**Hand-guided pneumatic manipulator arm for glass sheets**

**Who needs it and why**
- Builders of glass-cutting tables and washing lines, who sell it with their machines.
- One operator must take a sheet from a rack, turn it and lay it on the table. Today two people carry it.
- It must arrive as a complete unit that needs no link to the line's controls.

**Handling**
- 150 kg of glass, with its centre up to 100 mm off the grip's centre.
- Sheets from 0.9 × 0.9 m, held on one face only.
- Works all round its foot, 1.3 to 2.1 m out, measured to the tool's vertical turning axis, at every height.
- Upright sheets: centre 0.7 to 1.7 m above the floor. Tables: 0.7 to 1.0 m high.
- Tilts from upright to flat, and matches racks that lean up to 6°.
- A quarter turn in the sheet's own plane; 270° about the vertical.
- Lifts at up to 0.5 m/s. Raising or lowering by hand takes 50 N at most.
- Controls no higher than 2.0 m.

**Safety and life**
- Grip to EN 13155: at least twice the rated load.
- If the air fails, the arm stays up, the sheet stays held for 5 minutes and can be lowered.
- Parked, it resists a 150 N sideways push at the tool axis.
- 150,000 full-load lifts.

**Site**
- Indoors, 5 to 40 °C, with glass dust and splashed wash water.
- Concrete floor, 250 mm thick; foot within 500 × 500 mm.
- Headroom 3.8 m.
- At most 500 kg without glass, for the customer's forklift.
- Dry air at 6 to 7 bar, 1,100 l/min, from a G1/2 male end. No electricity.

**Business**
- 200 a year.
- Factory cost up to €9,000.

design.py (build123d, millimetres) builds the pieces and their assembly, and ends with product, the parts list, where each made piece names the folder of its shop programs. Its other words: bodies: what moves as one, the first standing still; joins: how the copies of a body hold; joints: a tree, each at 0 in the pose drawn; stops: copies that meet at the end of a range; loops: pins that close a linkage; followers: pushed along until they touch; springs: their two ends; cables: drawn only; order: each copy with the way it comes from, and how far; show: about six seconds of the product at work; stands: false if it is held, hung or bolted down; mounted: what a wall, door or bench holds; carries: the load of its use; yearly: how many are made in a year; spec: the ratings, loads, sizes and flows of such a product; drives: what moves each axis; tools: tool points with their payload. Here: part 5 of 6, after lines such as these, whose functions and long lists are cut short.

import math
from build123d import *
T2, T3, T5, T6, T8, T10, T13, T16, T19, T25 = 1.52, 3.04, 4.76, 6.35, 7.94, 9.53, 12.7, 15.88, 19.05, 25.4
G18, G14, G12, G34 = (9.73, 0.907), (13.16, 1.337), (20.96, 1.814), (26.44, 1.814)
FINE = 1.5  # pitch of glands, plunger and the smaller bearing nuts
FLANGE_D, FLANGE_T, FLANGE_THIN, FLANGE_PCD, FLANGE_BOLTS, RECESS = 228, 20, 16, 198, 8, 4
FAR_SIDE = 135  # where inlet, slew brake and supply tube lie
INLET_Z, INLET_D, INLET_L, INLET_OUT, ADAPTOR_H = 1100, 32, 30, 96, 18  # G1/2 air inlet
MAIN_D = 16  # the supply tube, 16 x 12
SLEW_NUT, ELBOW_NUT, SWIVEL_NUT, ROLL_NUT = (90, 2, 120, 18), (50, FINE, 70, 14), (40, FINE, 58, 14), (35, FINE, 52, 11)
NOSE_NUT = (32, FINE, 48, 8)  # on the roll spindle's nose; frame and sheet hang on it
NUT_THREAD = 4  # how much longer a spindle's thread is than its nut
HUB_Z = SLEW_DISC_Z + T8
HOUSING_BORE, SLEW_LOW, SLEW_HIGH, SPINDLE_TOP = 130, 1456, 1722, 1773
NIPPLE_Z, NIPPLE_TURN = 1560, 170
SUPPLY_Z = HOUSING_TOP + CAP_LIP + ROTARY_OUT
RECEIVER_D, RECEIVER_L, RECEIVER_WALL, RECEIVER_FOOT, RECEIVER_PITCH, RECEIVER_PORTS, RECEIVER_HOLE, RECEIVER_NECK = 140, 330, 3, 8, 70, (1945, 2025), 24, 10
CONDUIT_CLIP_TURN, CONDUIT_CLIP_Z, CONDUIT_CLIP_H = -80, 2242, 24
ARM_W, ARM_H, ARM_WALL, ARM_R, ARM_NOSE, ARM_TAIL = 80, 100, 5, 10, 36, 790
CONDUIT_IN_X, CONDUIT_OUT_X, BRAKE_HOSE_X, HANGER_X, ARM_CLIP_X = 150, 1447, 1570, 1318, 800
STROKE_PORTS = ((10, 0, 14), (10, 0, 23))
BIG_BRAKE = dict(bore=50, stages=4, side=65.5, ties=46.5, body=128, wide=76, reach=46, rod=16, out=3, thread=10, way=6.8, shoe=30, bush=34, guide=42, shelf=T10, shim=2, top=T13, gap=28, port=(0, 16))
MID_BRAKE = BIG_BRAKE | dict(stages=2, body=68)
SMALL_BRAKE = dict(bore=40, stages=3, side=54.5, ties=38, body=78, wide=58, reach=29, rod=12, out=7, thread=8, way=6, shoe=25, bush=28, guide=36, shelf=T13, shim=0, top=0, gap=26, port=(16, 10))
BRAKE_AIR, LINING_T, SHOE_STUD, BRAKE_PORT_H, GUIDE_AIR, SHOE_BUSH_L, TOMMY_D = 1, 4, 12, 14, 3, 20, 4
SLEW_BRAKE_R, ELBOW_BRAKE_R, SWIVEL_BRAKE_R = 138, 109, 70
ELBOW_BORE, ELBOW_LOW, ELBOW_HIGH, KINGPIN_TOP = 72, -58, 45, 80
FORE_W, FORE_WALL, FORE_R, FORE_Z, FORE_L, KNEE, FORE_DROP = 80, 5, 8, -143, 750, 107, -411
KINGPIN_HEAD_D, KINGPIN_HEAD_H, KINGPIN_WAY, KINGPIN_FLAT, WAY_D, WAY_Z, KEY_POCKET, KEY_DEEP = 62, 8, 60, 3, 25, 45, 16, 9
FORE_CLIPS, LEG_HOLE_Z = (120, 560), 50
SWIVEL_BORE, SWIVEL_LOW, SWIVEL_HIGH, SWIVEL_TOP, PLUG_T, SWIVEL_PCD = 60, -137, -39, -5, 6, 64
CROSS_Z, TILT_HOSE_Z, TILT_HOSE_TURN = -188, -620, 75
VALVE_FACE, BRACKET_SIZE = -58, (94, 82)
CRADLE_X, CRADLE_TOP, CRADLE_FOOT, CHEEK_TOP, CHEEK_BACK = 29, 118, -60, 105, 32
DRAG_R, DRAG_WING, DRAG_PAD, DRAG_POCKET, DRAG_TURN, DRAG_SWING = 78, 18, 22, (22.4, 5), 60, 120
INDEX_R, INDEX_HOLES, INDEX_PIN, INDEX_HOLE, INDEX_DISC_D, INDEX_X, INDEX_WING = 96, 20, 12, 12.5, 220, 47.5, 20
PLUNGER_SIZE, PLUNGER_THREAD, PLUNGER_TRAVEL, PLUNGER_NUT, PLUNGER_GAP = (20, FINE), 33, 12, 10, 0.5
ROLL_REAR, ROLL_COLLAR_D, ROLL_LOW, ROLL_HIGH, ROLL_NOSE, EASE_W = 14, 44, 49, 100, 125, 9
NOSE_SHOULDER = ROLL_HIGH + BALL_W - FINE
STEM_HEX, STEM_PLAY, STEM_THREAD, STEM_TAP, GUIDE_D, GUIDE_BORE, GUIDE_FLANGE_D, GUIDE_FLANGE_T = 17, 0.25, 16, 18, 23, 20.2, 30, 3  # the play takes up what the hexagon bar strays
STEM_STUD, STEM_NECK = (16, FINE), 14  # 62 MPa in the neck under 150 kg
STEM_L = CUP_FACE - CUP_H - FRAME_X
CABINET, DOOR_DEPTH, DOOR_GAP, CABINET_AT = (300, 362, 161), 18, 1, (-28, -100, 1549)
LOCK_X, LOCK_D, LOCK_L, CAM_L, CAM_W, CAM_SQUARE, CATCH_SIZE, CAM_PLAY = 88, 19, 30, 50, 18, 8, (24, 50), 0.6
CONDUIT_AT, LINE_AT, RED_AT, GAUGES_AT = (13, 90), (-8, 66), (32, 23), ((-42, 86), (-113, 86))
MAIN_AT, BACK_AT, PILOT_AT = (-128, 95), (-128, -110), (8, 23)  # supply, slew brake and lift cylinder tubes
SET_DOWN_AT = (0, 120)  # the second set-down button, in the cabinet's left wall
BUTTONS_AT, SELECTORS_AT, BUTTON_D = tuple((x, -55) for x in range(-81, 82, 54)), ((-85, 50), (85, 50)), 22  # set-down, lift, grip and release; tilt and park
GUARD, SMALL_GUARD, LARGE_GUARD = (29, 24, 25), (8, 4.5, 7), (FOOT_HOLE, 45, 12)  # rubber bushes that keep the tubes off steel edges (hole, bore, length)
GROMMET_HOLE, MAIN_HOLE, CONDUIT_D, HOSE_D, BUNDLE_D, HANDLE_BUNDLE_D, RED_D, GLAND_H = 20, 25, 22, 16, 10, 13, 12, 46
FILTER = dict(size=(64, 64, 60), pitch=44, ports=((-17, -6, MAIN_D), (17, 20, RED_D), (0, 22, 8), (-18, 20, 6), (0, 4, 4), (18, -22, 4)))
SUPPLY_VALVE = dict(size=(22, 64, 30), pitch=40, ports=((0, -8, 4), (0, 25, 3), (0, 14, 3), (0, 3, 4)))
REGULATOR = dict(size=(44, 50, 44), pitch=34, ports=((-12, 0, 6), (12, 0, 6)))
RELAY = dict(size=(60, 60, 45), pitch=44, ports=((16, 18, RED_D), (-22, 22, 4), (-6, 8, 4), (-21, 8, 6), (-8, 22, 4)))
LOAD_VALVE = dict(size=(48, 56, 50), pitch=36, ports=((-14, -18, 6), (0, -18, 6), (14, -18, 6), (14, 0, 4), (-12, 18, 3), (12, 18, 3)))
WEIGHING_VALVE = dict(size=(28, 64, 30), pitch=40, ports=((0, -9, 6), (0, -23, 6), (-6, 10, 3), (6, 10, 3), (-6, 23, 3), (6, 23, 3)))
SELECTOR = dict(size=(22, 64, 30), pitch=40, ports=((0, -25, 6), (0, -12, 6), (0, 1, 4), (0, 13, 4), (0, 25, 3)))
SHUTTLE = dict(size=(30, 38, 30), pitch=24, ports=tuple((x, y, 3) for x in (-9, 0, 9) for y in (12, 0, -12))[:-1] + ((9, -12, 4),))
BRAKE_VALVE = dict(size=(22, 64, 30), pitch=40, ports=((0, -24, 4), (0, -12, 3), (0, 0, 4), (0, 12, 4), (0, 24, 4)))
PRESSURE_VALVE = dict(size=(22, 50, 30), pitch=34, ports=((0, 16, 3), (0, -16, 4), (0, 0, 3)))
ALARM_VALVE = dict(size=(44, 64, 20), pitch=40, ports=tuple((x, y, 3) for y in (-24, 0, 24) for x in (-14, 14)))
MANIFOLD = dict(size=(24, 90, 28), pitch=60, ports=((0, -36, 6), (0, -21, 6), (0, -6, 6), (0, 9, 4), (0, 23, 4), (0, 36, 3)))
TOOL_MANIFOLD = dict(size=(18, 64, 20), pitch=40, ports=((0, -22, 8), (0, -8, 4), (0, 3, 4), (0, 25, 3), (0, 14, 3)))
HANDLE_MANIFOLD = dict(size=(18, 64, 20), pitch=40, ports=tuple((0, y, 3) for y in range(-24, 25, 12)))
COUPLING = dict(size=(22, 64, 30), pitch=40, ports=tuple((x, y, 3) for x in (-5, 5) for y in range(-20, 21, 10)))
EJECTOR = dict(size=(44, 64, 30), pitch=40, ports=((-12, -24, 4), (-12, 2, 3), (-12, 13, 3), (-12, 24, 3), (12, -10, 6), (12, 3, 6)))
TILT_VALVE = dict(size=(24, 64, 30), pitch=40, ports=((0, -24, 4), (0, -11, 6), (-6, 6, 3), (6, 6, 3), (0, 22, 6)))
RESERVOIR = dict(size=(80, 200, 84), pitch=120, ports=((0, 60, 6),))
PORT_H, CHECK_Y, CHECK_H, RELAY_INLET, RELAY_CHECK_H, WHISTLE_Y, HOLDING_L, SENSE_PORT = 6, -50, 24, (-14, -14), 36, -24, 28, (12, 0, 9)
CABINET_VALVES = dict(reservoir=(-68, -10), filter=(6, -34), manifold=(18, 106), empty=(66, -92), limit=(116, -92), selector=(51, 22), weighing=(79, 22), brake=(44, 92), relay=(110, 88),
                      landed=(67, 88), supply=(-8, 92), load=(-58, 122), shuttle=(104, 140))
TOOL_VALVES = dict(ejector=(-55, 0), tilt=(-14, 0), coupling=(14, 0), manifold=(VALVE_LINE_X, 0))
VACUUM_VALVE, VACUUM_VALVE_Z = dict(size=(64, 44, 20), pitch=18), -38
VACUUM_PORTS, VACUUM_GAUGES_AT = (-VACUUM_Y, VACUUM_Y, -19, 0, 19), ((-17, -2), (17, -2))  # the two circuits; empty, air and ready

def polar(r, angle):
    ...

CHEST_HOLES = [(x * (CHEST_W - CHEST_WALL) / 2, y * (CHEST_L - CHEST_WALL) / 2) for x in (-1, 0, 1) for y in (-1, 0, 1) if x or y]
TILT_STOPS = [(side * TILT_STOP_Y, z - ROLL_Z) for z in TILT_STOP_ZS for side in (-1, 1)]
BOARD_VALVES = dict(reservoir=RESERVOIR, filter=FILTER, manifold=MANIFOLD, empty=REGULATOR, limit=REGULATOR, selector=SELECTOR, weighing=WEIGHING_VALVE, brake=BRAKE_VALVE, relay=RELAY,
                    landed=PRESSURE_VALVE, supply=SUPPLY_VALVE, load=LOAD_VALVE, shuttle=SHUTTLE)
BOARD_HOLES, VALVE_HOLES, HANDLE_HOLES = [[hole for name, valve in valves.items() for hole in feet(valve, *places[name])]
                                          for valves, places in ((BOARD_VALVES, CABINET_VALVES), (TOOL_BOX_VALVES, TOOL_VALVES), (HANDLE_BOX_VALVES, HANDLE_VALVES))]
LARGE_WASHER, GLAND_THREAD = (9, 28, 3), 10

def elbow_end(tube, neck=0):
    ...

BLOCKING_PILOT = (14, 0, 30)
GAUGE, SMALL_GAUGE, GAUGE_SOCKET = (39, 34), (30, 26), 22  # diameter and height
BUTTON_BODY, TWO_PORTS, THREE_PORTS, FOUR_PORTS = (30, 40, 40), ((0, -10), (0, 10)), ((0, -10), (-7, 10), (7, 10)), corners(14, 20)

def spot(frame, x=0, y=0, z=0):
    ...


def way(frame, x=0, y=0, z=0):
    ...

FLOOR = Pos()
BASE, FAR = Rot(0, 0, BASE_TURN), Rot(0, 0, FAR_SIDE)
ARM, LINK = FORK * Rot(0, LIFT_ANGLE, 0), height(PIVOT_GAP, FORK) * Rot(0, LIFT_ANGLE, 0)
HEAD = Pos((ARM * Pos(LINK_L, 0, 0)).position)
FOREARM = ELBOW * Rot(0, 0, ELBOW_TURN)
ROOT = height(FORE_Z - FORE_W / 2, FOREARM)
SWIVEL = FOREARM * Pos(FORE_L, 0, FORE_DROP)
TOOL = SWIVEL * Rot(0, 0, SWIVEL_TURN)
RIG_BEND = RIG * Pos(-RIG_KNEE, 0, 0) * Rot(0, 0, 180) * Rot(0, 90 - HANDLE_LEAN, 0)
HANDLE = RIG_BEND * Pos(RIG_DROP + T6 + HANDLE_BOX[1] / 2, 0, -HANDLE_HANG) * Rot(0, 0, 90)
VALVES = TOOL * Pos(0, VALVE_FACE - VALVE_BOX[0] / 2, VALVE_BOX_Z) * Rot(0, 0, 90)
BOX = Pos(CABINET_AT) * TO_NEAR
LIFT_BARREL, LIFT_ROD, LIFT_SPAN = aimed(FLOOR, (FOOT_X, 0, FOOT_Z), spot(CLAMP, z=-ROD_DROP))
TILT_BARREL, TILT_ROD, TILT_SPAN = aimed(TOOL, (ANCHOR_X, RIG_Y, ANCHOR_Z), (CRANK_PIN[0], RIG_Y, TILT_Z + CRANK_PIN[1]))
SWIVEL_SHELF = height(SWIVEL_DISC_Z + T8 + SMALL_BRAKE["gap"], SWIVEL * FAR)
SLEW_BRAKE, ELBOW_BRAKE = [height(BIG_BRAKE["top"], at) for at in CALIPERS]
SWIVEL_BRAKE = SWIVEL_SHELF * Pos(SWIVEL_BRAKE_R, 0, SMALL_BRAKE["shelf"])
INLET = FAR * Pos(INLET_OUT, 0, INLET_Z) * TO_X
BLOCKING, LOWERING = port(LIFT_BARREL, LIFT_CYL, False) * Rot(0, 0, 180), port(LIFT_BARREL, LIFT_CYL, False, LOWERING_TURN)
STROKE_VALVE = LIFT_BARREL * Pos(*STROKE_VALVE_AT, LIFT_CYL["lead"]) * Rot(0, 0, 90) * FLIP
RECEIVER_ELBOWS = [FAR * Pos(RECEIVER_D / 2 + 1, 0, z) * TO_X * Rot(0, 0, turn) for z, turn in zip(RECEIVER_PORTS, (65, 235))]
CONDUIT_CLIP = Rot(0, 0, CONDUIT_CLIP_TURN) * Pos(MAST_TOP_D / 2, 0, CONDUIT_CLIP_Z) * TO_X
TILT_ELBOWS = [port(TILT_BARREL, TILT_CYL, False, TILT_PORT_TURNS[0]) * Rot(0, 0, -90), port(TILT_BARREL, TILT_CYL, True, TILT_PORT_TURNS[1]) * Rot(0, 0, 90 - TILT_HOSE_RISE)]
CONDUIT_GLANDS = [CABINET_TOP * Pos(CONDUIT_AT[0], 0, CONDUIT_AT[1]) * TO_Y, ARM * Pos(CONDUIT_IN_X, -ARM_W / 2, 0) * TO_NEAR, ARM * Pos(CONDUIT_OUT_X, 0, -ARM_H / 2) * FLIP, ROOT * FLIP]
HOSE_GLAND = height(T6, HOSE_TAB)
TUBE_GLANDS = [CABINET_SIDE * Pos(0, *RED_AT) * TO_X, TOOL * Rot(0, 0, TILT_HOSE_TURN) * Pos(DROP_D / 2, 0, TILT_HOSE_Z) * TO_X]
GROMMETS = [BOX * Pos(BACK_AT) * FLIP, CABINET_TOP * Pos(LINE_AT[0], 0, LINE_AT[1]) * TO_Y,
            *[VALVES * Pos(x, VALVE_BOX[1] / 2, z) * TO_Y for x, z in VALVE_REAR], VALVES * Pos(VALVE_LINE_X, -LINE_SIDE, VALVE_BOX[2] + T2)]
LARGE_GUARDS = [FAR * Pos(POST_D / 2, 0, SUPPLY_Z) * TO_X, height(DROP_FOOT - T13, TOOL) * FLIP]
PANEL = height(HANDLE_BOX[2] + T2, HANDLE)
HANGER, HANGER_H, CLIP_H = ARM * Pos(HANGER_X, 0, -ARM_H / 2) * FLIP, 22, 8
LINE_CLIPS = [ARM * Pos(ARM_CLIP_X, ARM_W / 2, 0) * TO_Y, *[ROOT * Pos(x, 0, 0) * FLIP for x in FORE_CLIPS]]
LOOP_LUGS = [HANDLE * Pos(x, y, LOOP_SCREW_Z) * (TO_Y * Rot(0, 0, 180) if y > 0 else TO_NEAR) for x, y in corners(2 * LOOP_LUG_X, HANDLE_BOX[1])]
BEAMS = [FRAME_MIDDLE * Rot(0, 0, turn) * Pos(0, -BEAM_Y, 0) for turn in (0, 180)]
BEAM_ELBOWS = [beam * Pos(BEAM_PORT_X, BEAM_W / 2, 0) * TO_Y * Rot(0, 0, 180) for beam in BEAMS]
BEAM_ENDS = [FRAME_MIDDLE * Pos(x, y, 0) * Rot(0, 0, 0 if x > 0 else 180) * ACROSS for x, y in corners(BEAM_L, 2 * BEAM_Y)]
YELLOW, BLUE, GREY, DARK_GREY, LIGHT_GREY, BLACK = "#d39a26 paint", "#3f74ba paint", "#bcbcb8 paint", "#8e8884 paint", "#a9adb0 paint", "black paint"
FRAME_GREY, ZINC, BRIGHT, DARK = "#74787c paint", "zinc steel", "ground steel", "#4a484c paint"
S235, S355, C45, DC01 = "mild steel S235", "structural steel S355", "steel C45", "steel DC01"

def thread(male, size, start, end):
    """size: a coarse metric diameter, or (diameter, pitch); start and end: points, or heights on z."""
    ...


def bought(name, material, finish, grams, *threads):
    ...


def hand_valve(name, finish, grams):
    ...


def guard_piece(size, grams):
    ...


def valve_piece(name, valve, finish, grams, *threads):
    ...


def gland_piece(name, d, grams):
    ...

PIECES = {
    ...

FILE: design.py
    "Door hinge pin half": bought("weld-on hinge 10 x 50 for a driven pin", S235, GREY, 15), "Door hinge cap half": bought("weld-on hinge 10 x 50 for a driven pin", S235, GREY, 15),
    "Lock body": bought("cam lock 19 x 30 with key", "zinc", "chrome", 35, thread(True, (LOCK_D, 1), 0, -LOCK_L)),
    "Lock plug": bought("cam lock 19 x 30 with key", "zinc", "chrome", 35, thread(False, 5, 0.2 - LOCK_L - 2 - T3, 10.2 - LOCK_L - 2 - T3)),
    "Lock nut": bought("thin lock nut M19x1", "steel", ZINC, 4, thread(False, (LOCK_D, 1), 0, 4)),
    "Reservoir": valve_piece("air reservoir 0.75 l, 16 bar", RESERVOIR, "stainless steel", 740, thread(False, G14, (0, CHECK_Y, RESERVOIR["size"][2] + PORT_H), (0, CHECK_Y, RESERVOIR["size"][2] - PORT_H))),
    "Filter regulator": valve_piece("air filter regulator G1/2, 40 micron, 0.5 to 8.5 bar, 4000 l/min, with outlet block", FILTER, "light grey paint", 650),
    "Manifold": valve_piece("air manifold, six push-in ports", MANIFOLD, "aluminium", 130),
    "Balance regulator": valve_piece("relieving precision air regulator, 0.1 to 8 bar", REGULATOR, "light grey paint", 300),
    "Supply valve": valve_piece("5/2 pressure sequence valve, set to 5.2 bar, push-in ports", SUPPLY_VALVE, "aluminium", 120,
                                thread(False, G18, (0, WHISTLE_Y, SUPPLY_VALVE["size"][2]), (0, WHISTLE_Y, SUPPLY_VALVE["size"][2] - 11))),
    "Load valve": valve_piece("air-piloted 3/3 poppet valve, shut at rest, with two throttles and a 0.06 l pilot reservoir", LOAD_VALVE, "aluminium", 220),
    "Weighing valve": valve_piece("air-piloted 2/2 timer valve, normally open, shuts after 2 s, on a base with AND and NOT elements", WEIGHING_VALVE, "aluminium", 140),
    "Load selector": valve_piece("air-piloted 2/2 valve, normally shut, with bypass check, push-in ports", SELECTOR, "aluminium", 100),
    "Shuttle valve": valve_piece("two shuttle valves and a 1 s off-delay, on a base that passes the signals on", SHUTTLE, "aluminium", 85),
    "Brake valve": valve_piece("air-piloted 3/2 valve, normally open, with inlet check, on a base with three outlets", BRAKE_VALVE, "aluminium", 110),
    "Pressure valve": valve_piece("3/2 pressure sequence valve, open under a setting of 1 to 8 bar, 1 s on-delay", PRESSURE_VALVE, "aluminium", 90),
    "Vacuum valve": valve_piece("air logic block for two vacuum circuits, each with a switch at minus 70 and at minus 5 kPa and a gauge port", VACUUM_VALVE, "aluminium", 140,
                                *[thread(False, G18, (x, y, VACUUM_VALVE["size"][2]), (x, y, VACUUM_VALVE["size"][2] - 11)) for x, y in VACUUM_GAUGES_AT]),

    "Alarm valve": valve_piece("air-piloted 5/2 valve, spring return, with a shuttle valve on its pilot", ALARM_VALVE, "aluminium", 130),
    "Whistle": bought("air alarm whistle G1/8, 90 dB", "brass", "brass", 20, thread(True, G18, 0, -9)),
    "Tube coupling": valve_piece("keyed multi-tube coupling, five 3 mm tubes", COUPLING, "black plastic", 60),
    "Relay valve": valve_piece("piloted precision air relay, 1:1, 4000 l/min, relieves 1500", RELAY, "light grey paint", 480,
                               thread(False, G12, (*RELAY_INLET, RELAY["size"][2]), (*RELAY_INLET, RELAY["size"][2] - 14))),
    "Ejector": valve_piece("twin vacuum ejector, minus 85 kPa, with air saving, filters, check valves, latching grip with a signal port, and timed blow-off", EJECTOR, "black plastic", 220),
    "Tilt valve": valve_piece("air-piloted 5/3 valve, spring-centred, with double check block and a 3 bar reducer in one outlet", TILT_VALVE, "aluminium", 130),
    "Tool manifold": valve_piece("air manifold, one 8 mm port and four small ones, two of them behind a 4 bar priority valve", TOOL_MANIFOLD, "aluminium", 60),
    "Handle manifold": valve_piece("air manifold, five 3 mm ports", HANDLE_MANIFOLD, "aluminium", 55),
    "Button valve": hand_valve("3/2 push-button air valve, normally shut", "green plastic", 60),
    "Set-down button": hand_valve("3/2 push-button air valve, normally shut", "black plastic", 60),
    "Tilt selector": hand_valve("5/3 selector air valve, spring-centred", "black plastic", 80),
    "Brake selector": hand_valve("twin 3/2 selector air valve with detent", "black plastic", 85),
    "Bezel": bought("bezel ring nut M22x1", "aluminium", "aluminium", 5, thread(False, (BUTTON_D, 1), 0, 7)),
    "Pressure gauge": bought("panel pressure gauge 40 mm, 10 bar, rear G1/8", "steel", BLACK, 70, thread(True, G18, 0, -10)),
    "Pressure gauge dial": bought("panel pressure gauge 40 mm, 10 bar, rear G1/8", "aluminium", "white paint", 2),
    "Vacuum gauge": bought("vacuum gauge 30 mm, minus 1 to 3 bar, rear G1/8", "steel", BLACK, 35, thread(True, G18, 0, -10)),
    "Vacuum gauge dial": bought("vacuum gauge 30 mm, minus 1 to 3 bar, rear G1/8", "aluminium", "white paint", 1),
    "Gauge socket": bought("female push-in fitting G1/8, 4 mm tube", "brass", "nickel", 18, thread(False, G18, 0, 10)),
    "Conduit gland": gland_piece("swivel conduit fitting M25x1.5 for 22 mm conduit", 25, 22), "Hose gland": gland_piece("conduit fitting M20x1.5 for 16 mm conduit", 20, 12),
    "Tube gland": gland_piece("tube gland M20x1.5 for tubes of 10 to 12 mm", 20, 10),
    "Conduit nut": bought("thin lock nut M25x1.5", "PA6", "black plastic", 3, thread(False, (25, FINE), 0, 6)),
    "Tube gland nut": bought("thin lock nut M20x1.5", "PA6", "black plastic", 2, thread(False, (20, FINE), 0, 5)),
    "Grommet": {**bought("snap-in rubber bushing, hole 20, bore 15, for 1.5 mm sheet", "rubber", "black rubber", 2), "flexible": True},
    "Supply grommet": {**bought("snap-in rubber bushing, hole 25, bore 20, for 1.5 mm sheet", "rubber", "black rubber", 2), "flexible": True},
    "Outrigger grommet": {**bought("snap-in rubber bushing, hole 20, bore 15, for a 3 mm wall", "rubber", "black rubber", 2), "flexible": True},
    "Guard bush": guard_piece(GUARD, 6), "Small guard bush": guard_piece(SMALL_GUARD, 0.4), "Large guard bush": guard_piece(LARGE_GUARD, 7),
    "Hand hole plug": bought("rubber blanking plug 40 x 5", "rubber", "black rubber", 9),
    "Conduit clip": bought("conduit clip 22 mm on an M5 stud", "PA6", "grey plastic", 6, thread(True, 5, 0, -5)),
    "Line hanger": bought("tube clip 8 mm on a long M5 stud", "PA6", "black plastic", 4, thread(True, 5, 0, -5)),
    "Line clip": bought("tube clip 8 mm on an M5 stud", "PA6", "black plastic", 3, thread(True, 5, 0, -5)),
}

for finish, names in ((DARK, ("Anchor", "Long anchor")), (BLUE, ("Anchor washer", "Anchor nut", "Column screw")), (YELLOW, ("Mast screw", "Tool screw", "Key bolt", "Key washer", "Pivot cap screw", "Weight screw")),
                      (ZINC, ("Valve screw", "Lid screw")), ("blackened steel", ("Clamp bolt", "Clamp washer", "Clamp nut"))):  # painted over with the piece they hold, or plated
    for name in names:
        PIECES[name]["finish"] = finish
PIECES["Cup stem"]["threads"] = [thread(True, STEM_STUD, STEM_L + 3, STEM_L + STEM_THREAD), thread(False, 8, 0, STEM_TAP)]
PIECES["Roll spindle"]["threads"] = [thread(True, ROLL_NUT, ROLL_REAR, CRADLE_X + 3), thread(True, NOSE_NUT, NOSE_SHOULDER + FINE, ROLL_NOSE)]
PIECES["Cradle plate"]["threads"] = [thread(False, size, (*at, 0), (*at, top)) for size, at, top in (
    (PLUNGER_SIZE, (-INDEX_R, 0), T16), (12, (DRAG_R, 0), T16 - DRAG_POCKET[1]), *[(8, at, T16) for at in TILT_STOPS])]
for name, size, top in (("Slew spindle", SLEW_NUT, SPINDLE_TOP - HUB_Z), ("Kingpin", ELBOW_NUT, KINGPIN_TOP - FORE_Z + FORE_W / 2), ("Swivel spindle", SWIVEL_NUT, SWIVEL_TOP)):
    PIECES[name]["threads"] = [thread(True, size, top - size[3] - NUT_THREAD + 1, top)]

# Order of assembly. Each step names the body that its copies belong to, and what they are joined to.
# Each weldment is bored or ground, and painted, before bearings, bushes and rubber go in. Screws without a locking part get threadlocker, pipe threads sealant.

BODIES, JOINS = {"column": []}, []
UP, DOWN, NEAR, AWAY, RIGHT = [0, 0, 1], [0, 0, -1], [0, -1, 0], [0, 1, 0], [1, 0, 0]


def copies(name, last, first=1):
    return [f"{name}-{k}" for k in range(first, last + 1)]


def listed(names):
    return [names] if isinstance(names, str) else list(names)


def put(source=None, travel=0, path=None, **words):
    """One step. words: body=copies that are put, and weld=, press=, glue= or snap= the copies that the first body's are joined to."""
    joins = {kind: listed(words.pop(kind)) for kind in ("weld", "press", "glue", "snap") if kind in words}
    step = {"put": []}
    for body, names in words.items():
        step["put"] += listed(names)
        if body != "group":
            BODIES.setdefault(body.replace("_", " "), []).extend(listed(names))
    JOINS.extend([name, other, kind] for kind, others in joins.items() for other in others for name in listed(next(iter(words.values()))))
    return step | ({"path": path} if path else {"from": source, "travel": travel} if source else {})


def group(name, *steps):
    return {"group": name, "steps": list(steps)}


def one_by_one(source, travel, **words):
    (body, names), = words.items()
    return [put(source, travel, **{body: name}) for name in names]


def seat(rings, shaft):
    """Bearings' inner rings are a light press fit on their shaft."""
    JOINS.extend([ring, shaft, "press"] for ring in rings)


def out(frame):
    return way(frame, z=1)


def into(frame):
    return way(frame, z=-1)


def cup_steps(name, housing, body):
    """Both outer rings of a pair of taper roller bearings go into their housing."""
    return [put(source, travel, press=housing, **{body: f"{name} bearing outer ring-{k}"}) for k, source, travel in ((1, DOWN, 160), (2, UP, 80))]


def cone_steps(name, shoulder, shaft, body, travel):
    """The seal and the lower inner ring are pressed on their shaft with a sleeve, before the housing comes over them."""
    return [put(UP, travel, press=shoulder, **{body: f"{name} seal-1"}), put(UP, travel, press=shaft, **{body: f"{name} bearing inner ring-1"})]


def nut_steps(name, body):
    return [put(UP, 90, **{body: f"{name} bearing inner ring-2"}), put(UP, 60, **{body: f"{name} nut-1"})]


def brake_steps(body, name, size, k, top, screws, screws_way):
    """Shoe and cylinder go in from above."""
    rod, unit = f"{name.lower()}_brake", f"{name.lower()} shoe"
    return [group(unit, put(**{rod: f"{size} shoe-{k}"}), put(DOWN, 10, glue=f"{size} shoe-{k}", **{rod: f"{size} lining-{k}"})),
            put(path=lifted_out(top, 54, 120), group=f"@{unit}"),
            put(path=lifted_out(top, 20, 120), **{body: f"{name} brake cylinder-1", rod: f"{name} brake piston-1"}), put(path=screws_way, **{body: screws})]


def caliper_steps(name, k, carrier, top, screws):
    """The shims are picked with a feeler gauge; the caliper is pushed over them and the disc, and the shoe pins both."""
    body, unit = f"{name.lower()}_caliper", f"{name.lower()} caliper"
    return [put(way(top, x=1), 60, **{carrier: f"Caliper shim-{k}"}),
            group(unit, put(**{body: f"Caliper bridge-{k}"}), put(UP, 20, weld=f"Caliper bridge-{k}", **{body: f"Caliper top-{k}"}),
                  put(DOWN, 20, weld=f"Caliper bridge-{k}", **{body: f"Caliper jaw-{k}"}), put(way(top, x=-1), 60, glue=f"Caliper jaw-{k}", **{body: f"Big lining-{k + 2}"})),
            put(way(top, x=1), 100, group=f"@{unit}"), *brake_steps(body, name, "Big", k, top, screws, lifted_out(top, 150, 120))]


def along(heading, length):
    return [round(length * v, 3) for v in heading]


def lifted_out(frame, rise, reach):
    return [along(UP, rise), along(way(frame, x=1), reach)]


def pivot_steps(k, body, link, cheek):
    """Pin, spacers, bearings and caps of the parallelogram's pivot k."""
    steps = [put(NEAR, 150, **{link: f"Pivot pin-{k}"})]
    for side, source in enumerate((NEAR, AWAY), 1):
        n = 2 * k - 2 + side
        steps += [put(source, 30, **{link: f"Pivot spacer-{n}"}),
                  put(source, 30, press=f"{cheek}-{side}", **{body: f"Pivot bearing outer ring-{n}", link: f"Pivot bearing inner ring-{n}"}),
                  put(source, 20, **{body: f"Pivot shim-{n}"}), put(source, 20, **{body: f"Pivot cap-{n}"}), put(source, 25, **{body: copies("Pivot cap screw", 4 * n, 4 * n - 3)})]
    return steps


def pin_steps(body, pin, clip, first, frame, travel):
    sides = way(frame, y=-1), way(frame, y=1)
    return [put(sides[1], travel, **{body: pin}), *[put(side, 15, snap=pin, **{body: f"{clip}-{first + k}"}) for k, side in enumerate(sides)]]


def cylinder_group(name, frame):
    barrel, rod = f"{name.lower()}_barrel", f"{name.lower()}_rod"
    parts = [f"{name} cylinder {part}-1" for part in ("rear cap", "barrel", "front cap")] + copies(f"{name} cylinder tie rod", 4)
    return [put(**{barrel: parts, rod: f"{name} cylinder rod-1"}), put(out(frame), 90, **{rod: f"{name} rod nut-1"}), put(out(frame), 70, **{rod: f"{name} clevis-1"})]


TOOL_X, TOOL_BACK, TOOL_Y, TOOL_LEFT = way(TOOL, x=1), way(TOOL, x=-1), way(TOOL, y=1), way(TOOL, y=-1)
ORDER = [
    put(column="Base plate-1"),
    put(UP, 30, column="Column tube-1", weld="Base plate-1"),  # MAG fillet welds throughout
    put(UP, 1300, column=copies("Gusset", 4), weld=["Base plate-1", "Column tube-1"]),
    put(UP, 30, column="Column flange-1", weld="Column tube-1"),  # its bevel is filled first
    put(out(INLET), 40, column="Inlet boss-1", weld="Column tube-1"),
    put(out(INLET), 30, column="Inlet adaptor-1"), put(out(INLET), 30, column="Shut-off body-1", air_handle="Shut-off handle-1"),
    put(UP, 60, column=["Long anchor-1", *copies("Anchor", 3)]), put(UP, 200, column=copies("Anchor washer", 4)), put(UP, 200, column=copies("Anchor nut", 4)),
    put(UP, 30, column="Slew disc-1"),
    group("spindle", put(column="Slew hub-1"), put(DOWN, 470, column="Slew spindle-1", press="Slew hub-1")),
    put(UP, 40, group="@spindle"), *one_by_one(DOWN, 60, column=copies("Column screw", FLANGE_BOLTS)),
    *cone_steps("Slew", "Slew hub-1", "Slew spindle-1", "column", 350),
    group("housing",
          put(mast="Slew housing-1"), put(UP, 40, mast="Housing flange-1", weld="Slew housing-1"),
          put(RIGHT, 80, mast="Cylinder shelf-1", weld="Slew housing-1"), put(RIGHT, 180, mast="Foot lug-1", weld=["Slew housing-1", "Cylinder shelf-1"]),
          put(NEAR, 80, mast=copies("Saddle", 2), weld="Slew housing-1"), put(way(FAR, x=1), 60, mast="Slew brake shelf-1", weld="Slew housing-1"),
          put(DOWN, 40, mast="Big guide-1", weld="Slew brake shelf-1"),
          put(NEAR, 60, mast="Lug bush-1", lift_barrel="Lug ball-1", press="Foot lug-1"), put(way(Rot(0, 0, NIPPLE_TURN), x=1), 30, mast="Grease nipple-1"),
          *cup_steps("Slew", "Slew housing-1", "mast"), put(DOWN, 30, mast="Big guide bush-1", press="Big guide-1")),
    put(UP, 470, group="@housing"), *nut_steps("Slew", "column"), *caliper_steps("Slew", 1, "mast", SLEW_BRAKE, copies("Slew brake screw", 4)),
    put(UP, 30, mast="Slew cap-1", press="Slew housing-1"),
    put(UP, 50, mast="Rotary joint body-1", column="Rotary joint stem-1"),
    put(UP, 90, mast=copies("Rotary joint bush", 2), press="Rotary joint body-1"), put(UP, 90, mast=copies("Rotary joint screw", 2)),
    group("mast",
          put(mast="Mast flange-1"), put(UP, 30, mast="Mast tube-1", weld="Mast flange-1"), put(UP, 30, mast="Mast top-1", weld="Mast tube-1"),
          put(UP, 30, mast=copies("Fork cheek", 2), weld="Mast top-1"), put(UP, 30, mast="Fork tie-1", weld=copies("Fork cheek", 2)),
          put(DOWN, 460, mast="Receiver-1"), put(UP, 40, mast=copies("Receiver screw", 2)), put(way(FAR, x=1), 30, mast=["Receiver check-1", "Receiver elbow-1"]),
          put(out(LARGE_GUARDS[0]), 20, mast="Large guard bush-1", press="Mast tube-1"), put(out(CONDUIT_CLIP), 20, mast="Conduit clip-1")),
    put(UP, 110, group="@mast"), *one_by_one(UP, 45, mast=copies("Mast screw", FLANGE_BOLTS)),
    group("lower arm",
          put(lower_arm="Arm tube-1"), put(NEAR, 110, lower_arm=[*copies("Arm boss", 2), "Weight sleeve-1"], weld="Arm tube-1"),
          put(way(ARM, x=-1), 20, lower_arm="Arm end-1", weld="Arm tube-1"), put(way(ARM, x=1), 20, lower_arm="Arm end-2", weld="Arm tube-1"),
          put(out(ARM), 20, lower_arm="Small guard bush-3", press="Arm tube-1")),
    put(way(ARM, x=1), 1000, group="@lower arm"), *pivot_steps(1, "mast", "lower_arm", "Fork cheek"), put(out(ARM), 50, lower_arm="Pin set screw-1"),
    group("head",
          put(head="Elbow housing-1"), put(NEAR, 20, head="Head cheek-1", weld="Elbow housing-1"), put(AWAY, 20, head="Head cheek-2", weld="Elbow housing-1"),
          put([-1, 0, 0], 80, head="Hose tab-1", weld=copies("Head cheek", 2)),
          put(RIGHT, 30, head="Nose plate-1", weld=copies("Head cheek", 2)), put(RIGHT, 30, head="Elbow brake shelf-1", weld="Nose plate-1"),
          put(RIGHT, 60, head="Elbow stop-1", weld=["Nose plate-1", *copies("Head cheek", 2)]), put(DOWN, 40, head="Big guide-2", weld="Elbow brake shelf-1"),
          *cup_steps("Elbow", "Elbow housing-1", "head"), put(DOWN, 30, head="Big guide bush-2", press="Big guide-2")),
    put(RIGHT, 150, group="@head"), *pivot_steps(3, "head", "lower_arm", "Head cheek"), put(out(ARM), 50, lower_arm="Pin set screw-3"),
    put(out(HOSE_GLAND), 20, head="Hose gland-1"),
    group("upper link",
          put(upper_link="Link tube-1"), put(way(LINK, x=-1), 20, upper_link="Link eye-1", weld="Link tube-1"), put(way(LINK, x=1), 20, upper_link="Link eye-2", weld="Link tube-1")),
    put(path=[[150, 0, 0], [0, 0, 400]], group="@upper link"),
    *pivot_steps(2, "mast", "upper_link", "Fork cheek"), *pivot_steps(4, "head", "upper_link", "Head cheek"),
    put(way(LINK, x=-1), 100, upper_link="Pin set screw-2"), put(way(LINK, x=1), 60, upper_link="Pin set screw-4"),
    *[put(out(at), 30, lower_arm=name) for at, name in ((CONDUIT_GLANDS[1], "Conduit gland-2"), (CONDUIT_GLANDS[2], "Conduit gland-3"), (HANGER, "Line hanger-1"), (LINE_CLIPS[0], "Line clip-1"))],
    put(AWAY, 20, lower_arm=copies("Hand hole plug", 2), press="Arm tube-1"),
    group("lift cylinder", *cylinder_group("Lift", LIFT_BARREL), put(out(BLOCKING), 20, lift_barrel=["Blocking valve-1", "Rise valve-1"]),
          put(out(LOWERING), 20, lift_barrel="Lowering valve-1", lowering_button="Lowering button-1"), put(out(STROKE_VALVE), 60, lift_barrel="Stroke valve-1", feeler="Stroke feeler-1")),
    put(path=[[62, 0, 0], [0, 400, 0]], group="@lift cylinder"), *pin_steps("lift_barrel", "Cylinder pin-1", "Cylinder circlip", 1, FLOOR, 130),
    group("rod bracket", put(lower_arm="Clamp base-1"), put(into(ARM), 20, lower_arm="Rod lug-1", weld="Clamp base-1"), put(NEAR, 90, lower_arm="Lug bush-2", lift_rod="Lug ball-2", press="Rod lug-1")),
    put(path=[along(way(ARM, x=1), 150), along(NEAR, 200)], group="@rod bracket"), put(NEAR, 150, lower_arm="Clamp top-1"),
    put(into(ARM), 150, lower_arm=copies("Clamp bolt", 4)), put(out(ARM), 25, lower_arm=copies("Clamp washer", 4)), put(out(ARM), 25, lower_arm=copies("Clamp nut", 4)),
    put(into(ARM), 25, lower_arm="Clamp dowel-1", press="Clamp base-1"),  # the bolts only hold the bracket up, and take 20 N m
    *pin_steps("lift_rod", "Cylinder pin-2", "Cylinder circlip", 3, FLOOR, 130),
    *[put(source, 60, lower_arm=f"{name}-{k}") for name in ("Counterweight", "Weight screw") for k, source in ((1, NEAR), (2, AWAY))],
    group("elbow disc", put(forearm="Elbow disc-1"), put(UP, 20, forearm="Elbow post-1", weld="Elbow disc-1"), put(UP, 20, forearm="Elbow buffer-1", snap="Elbow post-1")),
    group("forearm",
          put(forearm="Root block-1"), put(way(FOREARM, x=1), 30, forearm="Forearm beam-1", weld="Root block-1"),  # a butt weld on its backing, dressed flush
          put(way(FOREARM, x=1), 60, forearm="Forearm knee-1", weld="Forearm beam-1"), put(DOWN, 60, forearm="Forearm leg-1", weld="Forearm knee-1"),
          put(DOWN, 20, forearm="Forearm flange-1", weld="Forearm leg-1"),
          put(DOWN, 280, forearm="Kingpin-1", press="Root block-1"), put(way(FOREARM, y=-1), 20, forearm="Key washer-1"), put(way(FOREARM, y=-1), 40, forearm="Key bolt-1"),
          put(UP, 200, forearm="Elbow hub-1"), put(UP, 200, group="@elbow disc"), put(UP, 200, forearm=copies("Elbow disc screw", 4)),
          put(UP, 200, forearm=copies("Elbow dowel", 2), press="Root block-1"), *cone_steps("Elbow", "Elbow hub-1", "Kingpin-1", "forearm", 170),
          put(DOWN, 20, forearm=["Conduit gland-4", *copies("Line clip", 3, 2)]), put(way(FOREARM, y=1), 20, forearm="Small guard bush-1", press="Forearm leg-1")),
    put(DOWN, 200, group="@forearm"), *nut_steps("Elbow", "forearm"), put(UP, 30, head="Elbow cap-1", press="Elbow housing-1"),
    *caliper_steps("Elbow", 2, "head", ELBOW_BRAKE, copies("Brake screw", 4)),
    group("swivel disc", put(drop_tube="Swivel disc-1"), put(UP, 20, drop_tube="Swivel post-1", weld="Swivel disc-1")),
    group("drop tube",
          put(drop_tube="Drop tube-1"), put(UP, 80, drop_tube="Rig plate-1", weld="Drop tube-1"), put(UP, 30, drop_tube="Swivel spindle-1", weld="Drop tube-1"),
          put(DOWN, 20, drop_tube="Foot plate-1", weld="Drop tube-1"), put(DOWN, 20, drop_tube=copies("Tilt lug", 2), weld="Foot plate-1"),
          put(TOOL_Y, 80, drop_tube="Outrigger-1", weld=["Rig plate-1", "Drop tube-1"]), put(DOWN, 20, drop_tube="Anchor sleeve-1", weld="Outrigger-1"),
          put(TOOL_BACK, 60, drop_tube="Outrigger knee-1", weld="Outrigger-1"),
          put(way(RIG_BEND, x=1), 40, drop_tube="Outrigger drop-1", weld="Outrigger knee-1"), put(way(RIG_BEND, x=1), 20, drop_tube="Outrigger end-1", weld="Outrigger drop-1"),
          put(TOOL_LEFT, 30, drop_tube="Valve bracket-1", weld="Rig plate-1"), put(TOOL_LEFT, 30, drop_tube="Valve box-1", weld="Valve bracket-1"),
          put(UP, 30, drop_tube=copies("Valve strip", 2), weld="Valve box-1"),
          put(TOOL_X, 30, drop_tube="Tube plug-1", press="Outrigger-1"), put(out(TUBE_GLANDS[1]), 20, drop_tube="Tube gland-2"),
          *[put(source, 30, drop_tube=f"{name}-{k}", press=seat) for k, source in ((1, TOOL_LEFT), (2, TOOL_Y)) for name, seat in (("Hinge bush", f"Tilt lug-{k}"), ("Anchor bush", "Anchor sleeve-1"))],
          put(path=[along(TOOL_LEFT, 30), along(UP, 60)], drop_tube="Guard bush-1", press="Drop tube-1"), put(DOWN, 20, drop_tube="Large guard bush-2", press="Foot plate-1"),
          put(UP, 100, drop_tube=["Ejector-1", "Tilt valve-1", "Tube coupling-1", "Tool manifold-1"]), put(DOWN, 20, drop_tube=copies("Valve screw", len(VALVE_HOLES))),
          put(TOOL_BACK, 20, drop_tube=copies("Grommet", 4, 3), snap="Valve box-1"), put(TOOL_LEFT, 20, drop_tube="Outrigger grommet-1", snap="Outrigger-1"),
          put(UP, 180, group="@swivel disc"), put(UP, 180, drop_tube=copies("Swivel disc screw", 4)), put(UP, 180, drop_tube=copies("Swivel dowel", 4), press="Swivel spindle-1"),
          *cone_steps("Swivel", "Swivel spindle-1", "Swivel spindle-1", "drop_tube", 160)),
    group("swivel housing",
          put(forearm="Swivel housing-1"), put(UP, 30, forearm="Swivel flange-1", weld="Swivel housing-1"),
          put(way(SWIVEL_SHELF, x=1), 40, forearm="Swivel brake shelf-1", weld="Swivel housing-1"),
          put(DOWN, 50, forearm="Small guide-1", weld="Swivel brake shelf-1"),
          *cup_steps("Swivel", "Swivel housing-1", "forearm"), put(DOWN, 30, forearm="Small guide bush-1", press="Small guide-1"),
          *brake_steps("forearm", "Swivel", "Small", 1, SWIVEL_BRAKE, copies("Swivel brake bolt", 4), [along(DOWN, 60)]), put(DOWN, 20, forearm="Swivel buffer-1", snap="Small guide-1")),
    *[group(f"beam {k}",  # the tank's weld runs all round, so it is laid before the beam meets the index disc
            put(frame=f"Cross beam-{k}"), put(way(beam, y=-1), 20, frame=f"Vacuum tank-{k}", weld=f"Cross beam-{k}"),
            put(way(beam, x=-1), 20, frame=f"Tank end-{2 * k - 1}", weld=f"Vacuum tank-{k}"), put(way(beam, x=1), 20, frame=f"Tank end-{2 * k}", weld=f"Vacuum tank-{k}"))
      for k, beam in enumerate(BEAMS, 1)],
    group("frame",
          put(frame="Roll hub-1"), put(TOOL_BACK, 20, frame="Index disc-1", weld="Roll hub-1"), *[put(TOOL_X, 70, group=f"@beam {k}") for k in (1, 2)],
          *[put(out(end), 20, frame=f"Beam end-{k + 1}", weld=f"Cross beam-{k % 2 + 1}") for k, end in enumerate(BEAM_ENDS)],
          *[step for k, end in ((1, BEAM_ENDS[0]), (2, BEAM_ENDS[2])) for step in (
              put(out(end), 20, frame=f"Rail-{k}"), put(out(end), 40, frame=copies("Rail sleeve", 2 * k, 2 * k - 1)),
              put(out(end), 20, frame=copies("Rail pad", 2 * k, 2 * k - 1)), put(out(end), 60, frame=copies("Rail screw", 2 * k, 2 * k - 1)),
              put(TOOL_X, 40, frame=copies("Cup guide", 2 * k, 2 * k - 1), press=f"Rail-{k}"), put(out(end), 20, frame=f"Branch fitting-{k}"))],
          *[put(out(at), 15, frame=f"Cup elbow-{k}") for k, at in enumerate(BEAM_ELBOWS, 5)],
          *[put(TOOL_X, 60, frame=ring) for ring in copies("Union ring", 3)],
          *[put(source, 30, frame=f"Ball bearing outer ring-{k}", cradle=f"Ball bearing inner ring-{k}", press="Roll hub-1") for k, source in ((1, TOOL_BACK), (2, TOOL_X))],
          put(TOOL_X, 80, cups=copies("Cup stem", 4)), put(TOOL_BACK, 10, cups=copies("Stem washer", 4)), put(TOOL_BACK, 20, cups=copies("Stem screw", 4)),
          put(TOOL_X, 70, frame=copies("Cup spring", 4)), put(TOOL_X, 30, cups=copies("Cup", 4)), put(TOOL_BACK, 20, cups=copies("Cup elbow", 4))),
    group("cradle",
          put(cradle="Cradle plate-1"), put(TOOL_BACK, 20, cradle=["Cradle cheek-1", "Crank-1"], weld="Cradle plate-1"), put(TOOL_Y, 30, cradle="Crank bush-1", press="Crank-1"),
          put(TOOL_BACK, 20, cradle=copies("Tilt stop nut", 4)), put(TOOL_BACK, 30, cradle=copies("Tilt stop", 4)), put(TOOL_BACK, 30, drag=["Drag screw-1", "Drag lever-1"]),
          put(TOOL_X, 10, cradle="Drag shoe-1"), put(TOOL_X, 10, cradle="Drag lining-1", glue="Drag shoe-1"),
          put(TOOL_BACK, 20, cradle="Vacuum valve-1"), put(TOOL_X, 30, cradle=copies("Vacuum valve screw", 2)),
          *[put(TOOL_BACK, 20, cradle=[f"Vacuum gauge-{k}", f"Vacuum gauge dial-{k}"]) for k in (1, 2)],
          put(TOOL_X, 50, cradle="Roll spindle-1"), put(TOOL_BACK, 30, cradle="Roll nut-1"), put(TOOL_BACK, 20, cradle=copies("Spindle fitting", 2)),
          put(TOOL_BACK, 20, cradle="Plunger nut-1"), put(TOOL_BACK, 50, cradle="Plunger body-1", index_pin="Plunger pin-1"),
          put(TOOL_X, 100, group="@frame"), put(TOOL_X, 20, cradle="Nose nut-1"),
          put(TOOL_X, 20, cradle=copies("Chest ring", 2)), put(TOOL_X, 30, cradle="Vacuum chest-1"), put(TOOL_X, 50, cradle=copies("Chest screw", 2)),
          put(TOOL_X, 20, cradle="Chest gasket-1"), put(TOOL_X, 20, cradle="Chest lid-1"), put(TOOL_X, 20, cradle=copies("Chest lid screw", len(CHEST_HOLES)))),
    group("tilt cylinder", *cylinder_group("Tilt", TILT_BARREL), *[put(out(at), 20, tilt_barrel=f"Tilt speed valve-{k}") for k, at in enumerate(TILT_ELBOWS, 1)]),
    group("loop", put(drop_tube="Loop handle-1"), put(into(HANDLE), 60, drop_tube=copies("Loop lug", 4), weld="Loop handle-1")),
    group("panel",
          put(drop_tube="Handle panel-1"), put(into(PANEL), 40, drop_tube=["Set-down button-1", *copies("Button valve", 3), "Tilt selector-1", "Brake selector-1"]),
          put(out(PANEL), 40, drop_tube=copies("Bezel", 6)), put(out(PANEL), 20, drop_tube="Whistle-2"), put(into(PANEL), 20, drop_tube="Gauge socket-3")),
    group("handle board",
          put(drop_tube="Handle board-1"), put(out(HANDLE), 20, drop_tube=["Handle manifold-1", "Alarm valve-1"]),
          put(into(HANDLE), 20, drop_tube=copies("Board screw", len(BOARD_HOLES + HANDLE_HOLES), len(BOARD_HOLES) + 1))),
    group("handle box",
          put(drop_tube="Handle box-1"), put(out(HANDLE), 90, drop_tube="Handle plate-1", weld="Handle box-1"), put(out(HANDLE), 20, drop_tube=copies("Handle strip", 2), weld="Handle box-1"),
          put(into(HANDLE), 20, drop_tube=copies("Board stud", 6, 5), press="Handle box-1"), put(out(HANDLE), 110, group="@handle board"), put(out(HANDLE), 110, drop_tube=copies("Board nut", 6, 5)),
          put(out(HANDLE), 70, group="@loop"),
          *[put(path=[along(into(lug), 20), along(out(HANDLE), 120)], drop_tube=copies(f"{row} loop screw", 2)) for row, lug in zip(("Lower", "Upper"), LOOP_LUGS)]),
    group("tool",
          put(group="@drop tube"), put(UP, 170, group="@swivel housing"), *nut_steps("Swivel", "drop_tube"),
          put(TOOL_X, 200, group="@cradle"), put(TOOL_BACK, 100, cradle=copies("Hinge shim", 2)), put(TOOL_Y, 160, cradle="Hinge pin-1"),
          *[step for k, source in ((1, TOOL_LEFT), (2, TOOL_Y)) for step in (put(source, 15, cradle=f"Hinge shim-{k + 2}"), put(source, 15, cradle=f"Hinge circlip-{k}", snap="Hinge pin-1"))],
          put(path=[along(TOOL_BACK, 60), along(DOWN, 60), along(TOOL_Y, 200)], group="@tilt cylinder"),
          *pin_steps("tilt_barrel", "Anchor pin-1", "Anchor circlip", 1, TOOL, 100), *pin_steps("tilt_rod", "Crank pin-1", "Crank circlip", 1, TOOL, 70),
          put(way(RIG_BEND, x=1), 60, group="@handle box"), put(path=[along(way(RIG_BEND, x=1), 40), along(out(HANDLE), 150)], drop_tube=copies("Handle box screw", 4)),
          put(path=[along(way(RIG_BEND, x=1), 40), along(out(HANDLE), 150)], drop_tube="Guard bush-2", press="Outrigger end-1"),
          put(out(PANEL), 90, group="@panel"), put(out(PANEL), 20, drop_tube=copies("Lid screw", 8, 5))),
    put(DOWN, 30, group="@tool"), *one_by_one(DOWN, 30, forearm=copies("Tool screw", 4)),
    put(TOOL_LEFT, 200, drop_tube="Valve lid-1"), put(UP, 20, drop_tube=copies("Lid screw", 4)), put(UP, 20, drop_tube="Grommet-5", snap="Valve lid-1"),  # once the arm's tubes are plugged in
    group("valve board",
          put(mast="Valve board-1"), put(NEAR, 20, mast=["Reservoir-1", "Filter regulator-1", "Manifold-1", *copies("Balance regulator", 2)]),
          put(NEAR, 20, mast=["Load selector-1", "Weighing valve-1", "Brake valve-1", "Pressure valve-1", "Relay valve-1", "Supply valve-1", "Load valve-1", "Shuttle valve-1"]),
          put(AWAY, 20, mast=copies("Board screw", len(BOARD_HOLES))), put(NEAR, 20, mast=["Non-return valve-1", "Relay check-1", "Whistle-1"])),
    group("cabinet",
          put(mast="Cabinet-1"), put([-1, 0, 0], 20, mast=copies("Door hinge pin half", 2), weld="Cabinet-1"), put(NEAR, 30, mast="Catch-1", weld="Cabinet-1"),
          put(AWAY, 20, mast=["Supply grommet-1", "Grommet-1"], snap="Cabinet-1"), put(UP, 20, mast="Grommet-2", snap="Cabinet-1"),
          put(AWAY, 20, mast=copies("Board stud", 4), press="Cabinet-1"), put(RIGHT, 20, mast="Small guard bush-2", press="Cabinet-1"),
          put(path=[[0, -20, 0], [-18, 0, 0], [0, -180, 0]], group="@valve board"), put(NEAR, 180, mast=copies("Board nut", 4)),
          put(UP, 20, mast="Conduit gland-1"), put(DOWN, 20, mast="Conduit nut-1"), put(RIGHT, 20, mast="Tube gland-1"), put(path=[[-40, 0, 0], [0, -200, 0]], mast="Tube gland nut-1"),
          *[put(RIGHT, 20, mast=[f"Pressure gauge-{k}", f"Pressure gauge dial-{k}"]) for k in (1, 2)], put([-1, 0, 0], 15, mast=copies("Gauge socket", 2)),
          put(path=[[20, 0, 0], [0, -100, 0]], mast="Set-down button-2"), put([-1, 0, 0], 20, mast="Bezel-7")),
    put(NEAR, 60, group="@cabinet"), put(NEAR, 180, mast=copies("Cabinet screw", 4)),
    group("door",
          put(door="Door-1"), put([-1, 0, 0], 20, door=copies("Door hinge cap half", 2), weld="Door-1"),
          put(NEAR, 50, door="Lock body-1", lock="Lock plug-1"), put(AWAY, 50, door="Lock nut-1"), put(AWAY, 20, lock="Lock cam-1"), put(AWAY, 20, lock="Lock screw-1")),
    put(path=[[-20, 0, 0], [0, -100, 0]], group="@door") | {"turn": {"at": spot(BOX, LOCK_X + CAM_L, 0, CABINET[2]), "axis": UP, "angle": 1.5}},  # cam first, and the hinge side last
    *[put(source, 60, mast=f"Door hinge pin-{k}", press=f"Door hinge pin half-{k}") for k, source in ((1, DOWN), (2, UP))],
    put(TOOL_X, 30, cups="Glass sheet-1"),  # vacuum holds it
]
for k in range(1, 5):
    seat(copies("Pivot bearing inner ring", 2 * k, 2 * k - 1), f"Pivot pin-{k}")
JOINS.extend([f"Cross beam-{k}", "Index disc-1", "weld"] for k in (1, 2))


# Hoses

def bent(body, frame, points, radius):
    """Way points of a tube that runs straight between points of frame and rounds each corner by radius."""
    points = [Vector(p) for p in points]
    ways = [(b - a).normalized() for a, b in zip(points, points[1:])]
    marks = [(points[0], ways[0])]
    for corner, come, go in zip(points[1:], ways, ways[1:]):
        cut = radius * math.tan(math.radians(come.get_angle(go)) / 2)
        marks += [(corner - come * cut, come), (corner + go * cut, go)]
    marks.append((points[-1], ways[-1]))
    return [[body, spot(frame, *p), way(frame, *d)] for k, (p, d) in enumerate(marks) if k == 0 or (p - marks[k - 1][0]).length > 1]


def mark(body, frame, point, heading):
    return [body, spot(frame, *point), way(frame, *heading)]


def leaving(body, frame, z):
    return mark(body, frame, (0, 0, z), (0, 0, 1))


def entering(body, frame, z):
    return mark(body, frame, (0, 0, z), (0, 0, -1))


def hose(d, finish, *through):
    return {"d": d, "finish": finish, "through": list(through)}


BLACK_HOSE, RED_HOSE, BLUE_HOSE, GREY_HOSE, WHITE_HOSE = "black rubber", "#c03a48 plastic", "#3a78c8 plastic", "#4c4c4c plastic", "#e0e0d8 plastic"
BEND, PILOT_PITCH = 3.15, 3.2  # radius of a tube's bends, in diameters; spacing of 3 mm tubes in a bundle
BUNDLE_PLACES = [((column - 1.5) * PILOT_PITCH, row * PILOT_PITCH) for column in range(4) for row in (1, 0, -1)]


def tube(body, frame, d, points, finish=None):
    return hose(d, finish or (BLUE_HOSE if d > 4 else WHITE_HOSE), *bent(body, frame, points, BEND * d))


def ports(valve, at, floor):
    """Where the tubes end in a valve that stands on floor."""
    return [(at[0] + x, at[1] + y, floor + valve["size"][2] + PORT_H - 4) for x, y, _ in valve["ports"]]


def rise(start, level, *across):
    """Up from a port to level, and on across."""
    return [start, *[(p[0], p[1], level) for p in (start, *across)]]


def over(start, end, level, *across):
    return rise(start, level, *across, end) + [end]


def spots(frame, *points):
    return [spot(frame, *p) for p in points]


def supply_tubes():
    into_filter, from_relay, pilot = [ports(BOARD_VALVES[name], CABINET_VALVES[name], T2 + T5)[k] for name, k in (("filter", 0), ("relay", 0), ("shuttle", 8))]
    side, mouth = CABINET[0] / 2, elbow_end(RED_D)
    return [
        tube("column", FAR, MAIN_D, [(INLET_OUT - 8, 0, INLET_Z), (0, 0, INLET_Z), (0, 0, SPINDLE_TOP - 8)]),
        tube("mast", FLOOR, MAIN_D, spots(FAR, (18, 0, SUPPLY_Z), (165, 0, SUPPLY_Z), (165, 0, SUPPLY_Z - 110)) + spots(BOX, *over((*MAIN_AT, -100), into_filter, 130))),
        hose(RED_D, RED_HOSE, *bent("mast", BOX, over(from_relay, (side - 44, *RED_AT), 118) + [(side + 15, *RED_AT)], BEND * RED_D),
             mark("mast", FLOOR, (240, -128, 1612), (1, 0.05, 0.22)), mark("lift barrel", FLOOR, (342, -72, 1610), (0.35, 0.9, -0.35)),
             *[mark("lift barrel", BLOCKING, (x, 0, mouth[2]), (-1, 0, 0)) for x in (mouth[0] + 6, 12)]),
        hose(4, RED_HOSE, *bent("mast", BOX, over(pilot, (side - 26, *PILOT_AT), 58) + [(side + 8, *PILOT_AT)], BEND * 4),
             mark("mast", FLOOR, (240, -130, 1601), (1, 0.05, 0.3)), mark("lift barrel", FLOOR, (350, -78, 1606), (0.35, 0.9, -0.35)),
             *[mark("lift barrel", BLOCKING, (x, 0, BLOCKING_PILOT[2]), (-1, 0, 0)) for x in (mouth[0] + 6, 6)]),
    ]

def cabinet_tubes():
    reservoir, filtered, manifold, empty, limit, selector, weighing, brake, relay, landed, supply, load, shuttle = [
        ports(valve, CABINET_VALVES[name], T2 + T5) for name, valve in BOARD_VALVES.items()]
    check = (reservoir[0][0], CABINET_VALVES["reservoir"][1] + CHECK_Y, reservoir[0][2] + CHECK_H - 4)
    relay_check = (*[a + b for a, b in zip(CABINET_VALVES["relay"], RELAY_INLET)], T2 + T5 + RELAY["size"][2] + RELAY_CHECK_H - 8)
    socket, button, top, (x, z) = CABINET[0] / 2 - T2 - GAUGE_SOCKET + 4, T2 + BUTTON_BODY[2] - 4 - CABINET[0] / 2, CABINET[1] / 2, CONDUIT_AT

    def to_conduit(source, dx, dz, *across):
        return rise(source, z + dz, *across, (x + dx, top - 20), (x + dx, top + GLAND_H - 10))

    def to_gauge(source, k, *across):
        y, level = GAUGES_AT[k]
        return rise(source, level, *across, (socket - 20, y), (socket, y))

    def to_button(source, k, *across):
        y = SET_DOWN_AT[0] + TWO_PORTS[k][1]
        return rise(source, SET_DOWN_AT[1], *across, (button + 20, y), (button, y))

    def back(dx, dy):
        """Out through the cabinet's back."""
        return BACK_AT[0] + dx, BACK_AT[1] + dy, -70

    runs = [
        # From the filter to relay, reservoir, supply valve and supply gauge; from the reservoir to regulators, brake valve, whistle and set-down button
        (RED_D, over(filtered[1], relay_check, 122)), (6, over(filtered[3], check, 138)), (4, over(filtered[4], supply[0], 90, (-7, 4))), (4, to_gauge(filtered[5], 1)),
        (6, over(reservoir[0], manifold[2], 114)), (6, over(manifold[0], empty[0], 74)), (6, over(manifold[1], limit[0], 142)),
        (4, over(manifold[3], brake[0], 54)), (4, over(manifold[4], supply[3], 54)), (3, to_button(manifold[5], 0, (58, 78))),
        # The empty and the highest pressure to the load valve; the pilot to relay and gauge; the relay's outlet to weighing valve and pressure valve
        (6, over(empty[1], selector[0], 74)), (6, over(selector[1], load[1], 82)), (6, over(limit[1], load[0], 84, (90, -34))),
        (4, over(load[3], selector[2], 90)), (4, over(selector[3], relay[1], 88)), (4, to_gauge(relay[2], 0, (116, 65))),
        (6, over(load[2], weighing[1], 134)), (6, over(weighing[0], relay[3], 134)), (4, over(relay[4], landed[1], 82, (80, 99))),
        # The free signal on to brake valve and weighing valve; set-down on to load valve, pressure valve and weighing valve; lift on to the load valve
        (3, over(supply[2], shuttle[0], 50)), (3, over(shuttle[3], brake[1], 50, (94, 144))), (3, over(shuttle[4], weighing[2], 68, (112, 61))),
        (3, to_button(shuttle[2], 1, (18, 143))), (3, over(shuttle[5], load[5], 70, (92, 123))), (3, over(shuttle[6], landed[0], 66)),
        (3, over(shuttle[7], weighing[3], 54, (140, 107))), (3, over(weighing[5], load[4], 98, (5, 100))),
        # In the conduit: the lift, set-down, free and empty signals, and the air of the elbow and swivel brakes
        (3, to_conduit(weighing[4], 0, 4.5)), (3, to_conduit(shuttle[1], 4.5, 4.5)), (3, to_conduit(supply[1], -4.5, 0)), (3, to_conduit(selector[4], 4.5, 0)),
        (4, to_conduit(brake[3], -2.5, -5, (15, 135))), (4, to_conduit(brake[4], 2.5, -5)),
    ]
    slew_brake = spots(BOX, *over(brake[2], back(0, 3), 92, (78, -68)), (BACK_AT[0], 40, -130)) + spots(SLEW_BRAKE, (0, 0, BIG_BRAKE["body"] + 80), (0, 0, BIG_BRAKE["body"] + 6))
    # The release button's air goes from the pressure valve round the slew housing to the stroke valve, and back into the conduit
    release = ((over(landed[2], back(3, -2), 102, (-100, -72)), [(-168, 128, 1439), (-98, 188, 1455), (50, 165, 1465)]),
               (to_conduit(back(-3, -2), -4.5, 4.5)[::-1], [(-175, 130, 1433), (-100, 192, 1447), (50, 169, 1457)]))
    return [tube("mast", BOX, d, points) for d, points in runs] + [tube("mast", FLOOR, 4, slew_brake)] + [
        hose(3, WHITE_HOSE, *bent("mast", FLOOR, spots(BOX, *inside) + outside, BEND * 3), *[mark("lift barrel", STROKE_VALVE, (mouth[0] + dx, 0, mouth[2]), (-1, 0, 0)) for dx in (30, -6)])
        for (inside, outside), mouth in zip(release, STROKE_PORTS)]


def arm_hoses():
    """The conduits, the seven pilot tubes inside the arms, and the tool's air line, which has a bow behind the mast for the lift, and one beside the forearm's leg for the swivel.
    Its bow on the head's far side wraps round the forearm's root as the elbow folds
    The elbow brake's tube passes from the arm to its hose in a bow between the head's cheeks
    Tubes that lie together are drawn as one"""
    from_filter, to_tool = ports(FILTER, CABINET_VALVES["filter"], T2 + T5)[2], ports(TOOL_MANIFOLD, TOOL_VALVES["manifold"], T2)[0]
    (line_x, line_z), top, (reach, _, neck) = LINE_AT, CABINET[1] / 2, elbow_end(8, RECEIVER_NECK)
    way_z, brake_top = FORE_Z - FORE_W / 2 + WAY_Z + 2, MID_BRAKE["body"] + BRAKE_PORT_H
    first, last = [mark("forearm", clip, (0, 0, CLIP_H), (1, 0, 0)) for clip in LINE_CLIPS[1:]]
    bow = [mark("forearm", SWIVEL, at, heading) for at, heading in (((-92, -40, 188), (0.7, -0.55, -0.45)), ((12, -128, 40), (0.05, -0.05, -1)))]
    return [
        hose(CONDUIT_D, BLACK_HOSE, leaving("mast", CONDUIT_GLANDS[0], GLAND_H - 10), mark("mast", FLOOR, (5, -185, 1900), (0.27, 0.06, 1)), mark("mast", FLOOR, (44, -146, 2130), (-0.05, 0.05, 1)),
             mark("mast", CONDUIT_CLIP, (0, 0, CONDUIT_CLIP_H), (-1, 0, 0)), mark("mast", FLOOR, (4, -156, 2335), (0, -0.1, 1)), mark("lower arm", FLOOR, (78, -156, 2403), (1, 0.05, 0)), entering("lower arm", CONDUIT_GLANDS[1], GLAND_H - 2)),
        tube("lower arm", ARM, BUNDLE_D, [(CONDUIT_IN_X, -ARM_W / 2 - 20, 0), (CONDUIT_IN_X, 0, 0), (CONDUIT_OUT_X, 0, 0), (CONDUIT_OUT_X, 0, -ARM_H / 2 - 20)]),
        hose(4, WHITE_HOSE, *bent("lower arm", ARM, [(CONDUIT_OUT_X - 40, 0, 6), (BRAKE_HOSE_X, 0, 6), (BRAKE_HOSE_X, 0, ARM_H / 2 + 2)], BEND * 4),
             *[mark("head", HEAD, at, heading) for at, heading in (((-42, 0, 90), (-0.8, 0, 0.6)), ((-43, 0, 124), (0.85, 0, 0.5)))],
             *[leaving("head", HOSE_GLAND, z) for z in (-GLAND_THREAD, GLAND_H / 2 - 6)]),
        hose(HOSE_D, BLACK_HOSE, leaving("head", HOSE_GLAND, GLAND_H / 2 - 6), mark("head", HEAD, (140, 0, 130), (1, 0, -0.15)),
             mark("head", ELBOW_BRAKE, (0, 0, brake_top + 0.5), (0.1, 0, -1))),
        hose(CONDUIT_D, BLACK_HOSE, leaving("lower arm", CONDUIT_GLANDS[2], GLAND_H - 10), mark("lower arm", FLOOR, (1380, 0, 1858), (0.03, 0, -1)),
             mark("head", FLOOR, (1550, 0, 1678), (1, 0, 0)), entering("forearm", CONDUIT_GLANDS[3], GLAND_H - 10)),
        hose(BUNDLE_D, BLUE_HOSE, *bent("forearm", FOREARM, [(0, 0, FORE_Z - FORE_W / 2 - 20), (0, 0, way_z), (FORE_L - KNEE, 0, way_z), (FORE_L, 0, way_z - KNEE), (FORE_L, 0, FORE_DROP + 20)], 3 * BUNDLE_D),
             *bent("drop tube", TOOL, [(0, 0, SWIVEL_TOP), (0, 0, CROSS_Z + 4), (0, VALVE_FACE - 16, CROSS_Z + 4)], BEND * BUNDLE_D)),
        tube("forearm", SWIVEL, 4, [(0, 8, LEG_HOLE_Z + 40), (0, 8, LEG_HOLE_Z), (0, 66, LEG_HOLE_Z),
                                    *[(*polar(SWIVEL_BRAKE_R + SMALL_BRAKE["port"][0], FAR_SIDE), z) for z in (LEG_HOLE_Z - 25, -30)]], BLACK_HOSE),
        hose(8, GREY_HOSE, *bent("mast", BOX, over(from_filter, (line_x, top - 30, line_z), 126) + [(line_x, top + 10, line_z)], BEND * 8),
             mark("mast", FLOOR, (-92, -85, 1870), (-0.35, 0.8, 0.45)), *[mark("mast", RECEIVER_ELBOWS[0], (reach + dx, 0, neck), (-1, 0, 0)) for dx in (4, -8)]),
        hose(8, GREY_HOSE, *[mark("mast", RECEIVER_ELBOWS[1], (reach + dx, 0, neck), (1, 0, 0)) for dx in (-8, 4)], mark("mast", FLOOR, (-2, 140, 2125), (0.35, 0.4, 0.85)),
             mark("mast", FLOOR, (85, 210, 2350), (0.45, 0.15, 0.85)), mark("lower arm", FLOOR, (260, 190, 2470), (1, -0.3, 0.05)), mark("lower arm", FLOOR, (480, 115, 2405), (1, -0.3, -0.5)),
             mark("lower arm", LINE_CLIPS[0], (0, 0, CLIP_H), (1, 0, 0)), mark("lower arm", ARM, (1060, ARM_W / 2 + 8, -45), (1, -0.05, -0.2)), mark("lower arm", HANGER, (0, 0, HANGER_H), (1, 0, 0)),
             mark("head", FLOOR, (1385, 75, 2030), (0.55, 1, -0.2)), mark("head", FLOOR, (1500, 250, 1975), (1, 0.2, -0.4)), mark("forearm", ROOT, (10, 105, 4), (0.5, -1, -0.25)), first, last, *bow,
             entering("drop tube", GROMMETS[4], 12), mark("drop tube", VALVES, to_tool, DOWN)),
    ]
